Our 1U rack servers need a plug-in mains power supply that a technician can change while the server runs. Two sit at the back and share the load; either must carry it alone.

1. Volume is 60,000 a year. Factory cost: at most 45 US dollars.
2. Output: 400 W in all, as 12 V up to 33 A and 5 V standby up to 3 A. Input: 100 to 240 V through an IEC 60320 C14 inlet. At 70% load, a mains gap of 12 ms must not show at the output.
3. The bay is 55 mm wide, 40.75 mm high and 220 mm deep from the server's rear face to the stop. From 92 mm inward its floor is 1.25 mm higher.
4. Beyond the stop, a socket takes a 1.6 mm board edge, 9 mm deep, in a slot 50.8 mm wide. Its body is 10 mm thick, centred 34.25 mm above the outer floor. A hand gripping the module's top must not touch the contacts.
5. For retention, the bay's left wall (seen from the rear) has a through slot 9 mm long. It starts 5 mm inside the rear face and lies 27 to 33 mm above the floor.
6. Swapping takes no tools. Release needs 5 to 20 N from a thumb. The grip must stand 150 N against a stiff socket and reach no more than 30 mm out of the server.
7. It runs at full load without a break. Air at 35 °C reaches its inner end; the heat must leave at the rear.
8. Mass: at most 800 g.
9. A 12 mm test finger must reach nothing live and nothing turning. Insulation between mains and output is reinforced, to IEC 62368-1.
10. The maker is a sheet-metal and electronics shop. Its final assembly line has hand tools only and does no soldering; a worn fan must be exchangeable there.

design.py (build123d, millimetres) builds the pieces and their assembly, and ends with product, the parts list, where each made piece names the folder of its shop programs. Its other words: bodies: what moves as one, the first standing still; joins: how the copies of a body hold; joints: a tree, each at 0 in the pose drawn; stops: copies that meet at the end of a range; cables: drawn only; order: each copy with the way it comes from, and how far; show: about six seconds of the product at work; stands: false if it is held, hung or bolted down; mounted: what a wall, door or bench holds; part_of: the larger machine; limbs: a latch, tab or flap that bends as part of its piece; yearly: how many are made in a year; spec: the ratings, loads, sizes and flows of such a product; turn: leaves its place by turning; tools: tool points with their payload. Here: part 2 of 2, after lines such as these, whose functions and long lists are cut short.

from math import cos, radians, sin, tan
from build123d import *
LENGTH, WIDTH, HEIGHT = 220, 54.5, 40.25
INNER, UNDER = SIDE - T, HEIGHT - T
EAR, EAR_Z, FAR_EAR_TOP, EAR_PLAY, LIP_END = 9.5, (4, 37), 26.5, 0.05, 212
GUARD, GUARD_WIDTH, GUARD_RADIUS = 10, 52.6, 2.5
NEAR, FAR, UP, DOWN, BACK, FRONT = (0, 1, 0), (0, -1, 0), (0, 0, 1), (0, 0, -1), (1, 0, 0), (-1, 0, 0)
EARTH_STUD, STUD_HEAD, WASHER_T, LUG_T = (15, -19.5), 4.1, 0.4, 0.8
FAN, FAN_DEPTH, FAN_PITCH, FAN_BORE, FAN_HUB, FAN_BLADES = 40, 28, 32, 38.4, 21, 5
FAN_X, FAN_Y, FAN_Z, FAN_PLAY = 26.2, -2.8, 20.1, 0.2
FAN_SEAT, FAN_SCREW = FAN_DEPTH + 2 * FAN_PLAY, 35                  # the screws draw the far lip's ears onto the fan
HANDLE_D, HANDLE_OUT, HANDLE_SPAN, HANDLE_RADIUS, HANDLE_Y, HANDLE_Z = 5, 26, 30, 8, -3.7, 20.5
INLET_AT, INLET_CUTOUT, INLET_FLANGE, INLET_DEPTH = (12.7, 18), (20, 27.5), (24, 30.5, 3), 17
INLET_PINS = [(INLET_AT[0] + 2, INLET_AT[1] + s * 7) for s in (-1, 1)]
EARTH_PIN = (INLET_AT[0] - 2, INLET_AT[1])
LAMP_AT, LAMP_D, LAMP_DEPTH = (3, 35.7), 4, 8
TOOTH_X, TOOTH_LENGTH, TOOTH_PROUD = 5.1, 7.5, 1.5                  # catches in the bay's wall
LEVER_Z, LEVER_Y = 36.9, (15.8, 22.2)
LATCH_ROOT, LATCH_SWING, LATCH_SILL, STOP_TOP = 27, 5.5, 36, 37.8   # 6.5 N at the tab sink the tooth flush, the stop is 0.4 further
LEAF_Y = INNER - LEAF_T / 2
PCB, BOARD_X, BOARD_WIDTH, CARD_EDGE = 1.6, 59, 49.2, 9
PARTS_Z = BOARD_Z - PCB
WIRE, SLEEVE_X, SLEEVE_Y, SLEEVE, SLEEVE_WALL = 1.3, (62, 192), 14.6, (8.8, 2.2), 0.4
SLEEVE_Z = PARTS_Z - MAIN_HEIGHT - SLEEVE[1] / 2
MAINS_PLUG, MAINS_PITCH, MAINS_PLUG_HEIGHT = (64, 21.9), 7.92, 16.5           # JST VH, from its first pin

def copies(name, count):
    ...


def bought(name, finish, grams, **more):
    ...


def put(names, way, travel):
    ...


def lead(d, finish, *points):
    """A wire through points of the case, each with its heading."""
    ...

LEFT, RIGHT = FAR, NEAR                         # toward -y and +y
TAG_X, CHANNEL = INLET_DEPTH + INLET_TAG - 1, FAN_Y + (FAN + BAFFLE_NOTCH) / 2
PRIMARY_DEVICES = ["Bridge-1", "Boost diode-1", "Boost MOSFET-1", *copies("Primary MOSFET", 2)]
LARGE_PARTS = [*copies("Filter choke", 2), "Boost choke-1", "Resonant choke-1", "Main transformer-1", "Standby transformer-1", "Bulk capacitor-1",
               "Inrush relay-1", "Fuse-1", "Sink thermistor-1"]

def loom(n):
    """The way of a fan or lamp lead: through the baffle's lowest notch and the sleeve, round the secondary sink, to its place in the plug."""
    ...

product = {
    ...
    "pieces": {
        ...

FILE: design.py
        "Earth lug": bought("crimp ring terminal M3 for 1 mm2", "tin", 0.5, material="brass")},
    "bodies": {"case": [], "rotor": ["Fan rotor-1"]},

    "joins": [
        *[[part, "Chassis-1", "press"] for part in [*copies("Standoff", 3), "Earth stud-1"]],
        *[[rivet, "Chassis-1", "stake"] for rivet in copies("Rivet", 3)], ["Rivet-4", "Cover-1", "stake"],
        *[[rivet, sheet, "stake"] for rivet in ("Rivet-5", "Rivet-6") for sheet in ("Latch leaf-1", "Chassis-1")],
        ["Release tab-1", "Latch leaf-1", "press"],
        ["Inlet-1", "Chassis-1", "snap"], ["Status LED-1", "Chassis-1", "snap"],
        *[[part, "Chassis-1", "glue"] for part in ("Label-1", "Warranty seal-1", "Liner-1")], ["Warranty seal-1", "Cover-1", "glue"], ["Floor liner-1", "Cover-1", "glue"],
        ["Fan baffle-1", "Fan frame-1", "glue"], ["Fan strip-1", "Fan frame-1", "glue"], ["Saddle-1", "Bulk capacitor-1", "glue"],
        ["Lead sleeve-1", "Saddle-1", "glue"], ["Lead sleeve-1", "Main transformer-1", "glue"],
        ["Sink pad-1", "Primary sink-1", "glue"], ["Sink thermistor-1", "Primary sink-1", "glue"],
        *[[part, "Main board-1", "glue"] for part in ("Boost choke-1", "Main transformer-1", "Bulk capacitor-1", "Board pad-1")],
        *[[pin, sink, "press"] for pin, sink in zip(copies("Sink pin", 4), 2 * ["Primary sink-1"] + 2 * ["Secondary sink-1"])],
        *[[part, "Main board-1", "solder"] for part in [*PRIMARY_DEVICES, *copies("Rectifier MOSFET", 2), *LARGE_PARTS, *copies("Sink pin", 4), "Card header-1"]],
        ["Card header-1", "Control card-1", "solder"]],
    "joints": [{"name": "fan", "type": "hinge", "on": "case", "moves": "rotor", "at": [FAN_X, FAN_Y, FAN_Z], "axis": BACK}],
    # The leaf bends all the way from its rib to the first rivet, as if hinged between them
    "limbs": [{"name": "latch", "of": "Latch leaf-1", "box": [[-20, 10, FAR_EAR_TOP], [LATCH_ROOT, 30, HEIGHT]],
               "at": [LATCH_ROOT, LEAF_Y, LEVER_Z], "axis": UP, "range": [0, LATCH_SWING], "with": ["Release tab-1"]}],
    "stops": [{"joint": "latch", "at": LATCH_SWING, "between": ["latch", "Chassis-1"]}],
    # The inlet comes with its leads soldered on and sleeved. All leads to the board end in plugs; tag sleeves and plugs are not drawn
    "cables": [     # line and neutral, earth, the fan's four leads, the lamp's two
        *[lead(2, colour, ((TAG_X, *pin), RIGHT), ((FAN_X, CHANNEL, pin[1]), BACK), ((FAN_X + FAN_DEPTH, CHANNEL, pin[1]), BACK),
               ((BOARD_X - 1, MAINS_PLUG[1] - n * MAINS_PITCH, INLET_PINS[0][1] + 3 - 4 * n), BACK), ((MAINS_PLUG[0], MAINS_PLUG[1] - n * MAINS_PITCH, PARTS_Z - MAINS_PLUG_HEIGHT), UP))
          for n, (colour, pin) in enumerate(zip(("brown rubber", "blue rubber"), INLET_PINS[::-1]))],
        lead(2, "#9bbf30 rubber", ((TAG_X, *EARTH_PIN), LEFT), ((EARTH_STUD[0] + 2, -2, 28), UP), ((EARTH_STUD[0], EARTH_STUD[1] + 9, UNDER - 2), LEFT)),
        *[lead(WIRE, f"{colour} rubber", ((FAN_X + 1.5, FAN_Y + FAN / 2, SLEEVE_Z + n * WIRE), RIGHT), *loom(n)) for n, colour in enumerate(("black", "red", "blue", "yellow"))],
        *[lead(WIRE, f"{colour} rubber", ((LAMP_DEPTH, LAMP_AT[0] + (n - 0.5) * WIRE, LAMP_AT[1]), BACK), ((12, n * WIRE - 1, 28), DOWN), ((INLET_DEPTH + 1, n * WIRE - 1, 8), DOWN),
               ((22 - n * WIRE, 10, SLEEVE_Z), RIGHT), ((FAN_X, CHANNEL + 2 + n * WIRE, SLEEVE_Z), BACK), *loom(4 + n)) for n, colour in enumerate(("grey", "white"))]],
    "order": [
        {"put": ["Chassis-1"]},
        put([*copies("Standoff", 3), "Earth stud-1"], UP, 12),
        put(copies("Rivet", 2), LEFT, 5), put("Rivet-3", RIGHT, 5),
        {"put": ["Latch leaf-1"], "turn": {"at": [0, LEVER_Y[0], LEVER_Z], "axis": DOWN, "angle": 3},
         "path": [[0, -2.15, 0], [13, 0, 0], [0, -0.5, -8], [9, -1, 0], [0, 0, -37]]},
        put(["Rivet-5", "Rivet-6"], RIGHT, 5),
        put("Release tab-1", FRONT, 12), put("Handle-1", FRONT, 10),
        {"put": copies("Handle screw", 2), "path": [[16, 0, 0], [0, 0, -45]]},
        put(["Inlet-1", *copies("Inlet pin", 2), "Earth pin-1"], FRONT, 30), put("Status LED-1", FRONT, 12),
        *[put(part, DOWN, 40) for part in ("Toothed washer-1", "Earth lug-1", "Toothed washer-2", "Earth nut-1")],
        put(["Fan frame-1", "Fan rotor-1"], DOWN, 45), put(copies("Fan screw", 2), BACK, FAN_SCREW + 2), put(["Fan baffle-1", "Fan strip-1"], DOWN, 40),
        put("Liner-1", DOWN, 40),
        {"group": "primary", "steps": [         # on both sinks a drilled jig holds the leads in their places while the screws are tightened
            {"put": ["Primary sink-1"]}, put(copies("Sink pin", 2), UP, 8), put(PRIMARY_DEVICES, LEFT, 12), put(copies("Device screw", 5), LEFT, 12)]},
        {"group": "secondary", "steps": [
            {"put": ["Secondary sink-1"]}, put(["Sink pin-3", "Sink pin-4"], UP, 8),
            put("Rectifier MOSFET-1", LEFT, 12), put("Rectifier MOSFET-2", RIGHT, 12), put("Rectifier screw-1", LEFT, 10), put("Rectifier screw-2", RIGHT, 10)]},
        {"group": "card", "steps": [{"put": ["Control card-1"]}, put("Card header-1", RIGHT, 6)]},
        {"group": "board", "steps": [
            {"put": ["Main board-1"]}, put(LARGE_PARTS, DOWN, 35), *[put(f"@{g}", DOWN, 35) for g in ("primary", "secondary", "card")],
            put("Board pad-1", UP, 8), put(["Sink pad-1", "Saddle-1"], DOWN, 15)]},
        {"put": ["@board"], "path": [[0, 0, -3], [6, 0, 0], [0, 0, -45]]}, put(copies("Board screw", 3), DOWN, 40),
        put("Lead sleeve-1", DOWN, 10),         # with the leads in it; then both plugs go onto the board from the open side
        {"group": "cover", "steps": [{"put": ["Cover-1"]}, put("Rivet-4", RIGHT, 5), put("Floor liner-1", UP, 35)]},
        put("@cover", DOWN, 40),
        put(["Case screw-1", "Case screw-2", "Case screw-7"], LEFT, 6), put(["Case screw-3", "Case screw-4", "Case screw-6"], RIGHT, 6),
        put("Case screw-5", DOWN, 6), put("Label-1", UP, 5), put("Warranty seal-1", LEFT, 5)],
    "show": [{"light": True, "seconds": 0.5}, {"move": {"fan": 2160}, "seconds": 3, "steady": True}, {"light": False, "seconds": 0.5},
             {"move": {"latch": LATCH_SWING}, "seconds": 1}, {"move": {"latch": 0}, "seconds": 1}],
    "spec": {
        "size": [HANDLE_OUT + LENGTH + GUARD, WIDTH + TOOTH_PROUD, HEIGHT], "grams": 680, "volts": 230, "watts": 400,
        "mates": [["Inlet-1", "C14"], ["Fan frame-1", "fan 40"]],
        "swap": {"pull": FRONT, "grip": "Handle-1", "release": "latch", "tools": False},
        "air": {"in": BACK, "watts": 55, "rise": 20},
        "live": {"Primary sink-1": 340, "Control card-1": 400},         # so are the inlet's tags and the main board up to its barrier
        "loads": [{"on": "Handle-1", "newtons": 150, "way": FRONT}]}}
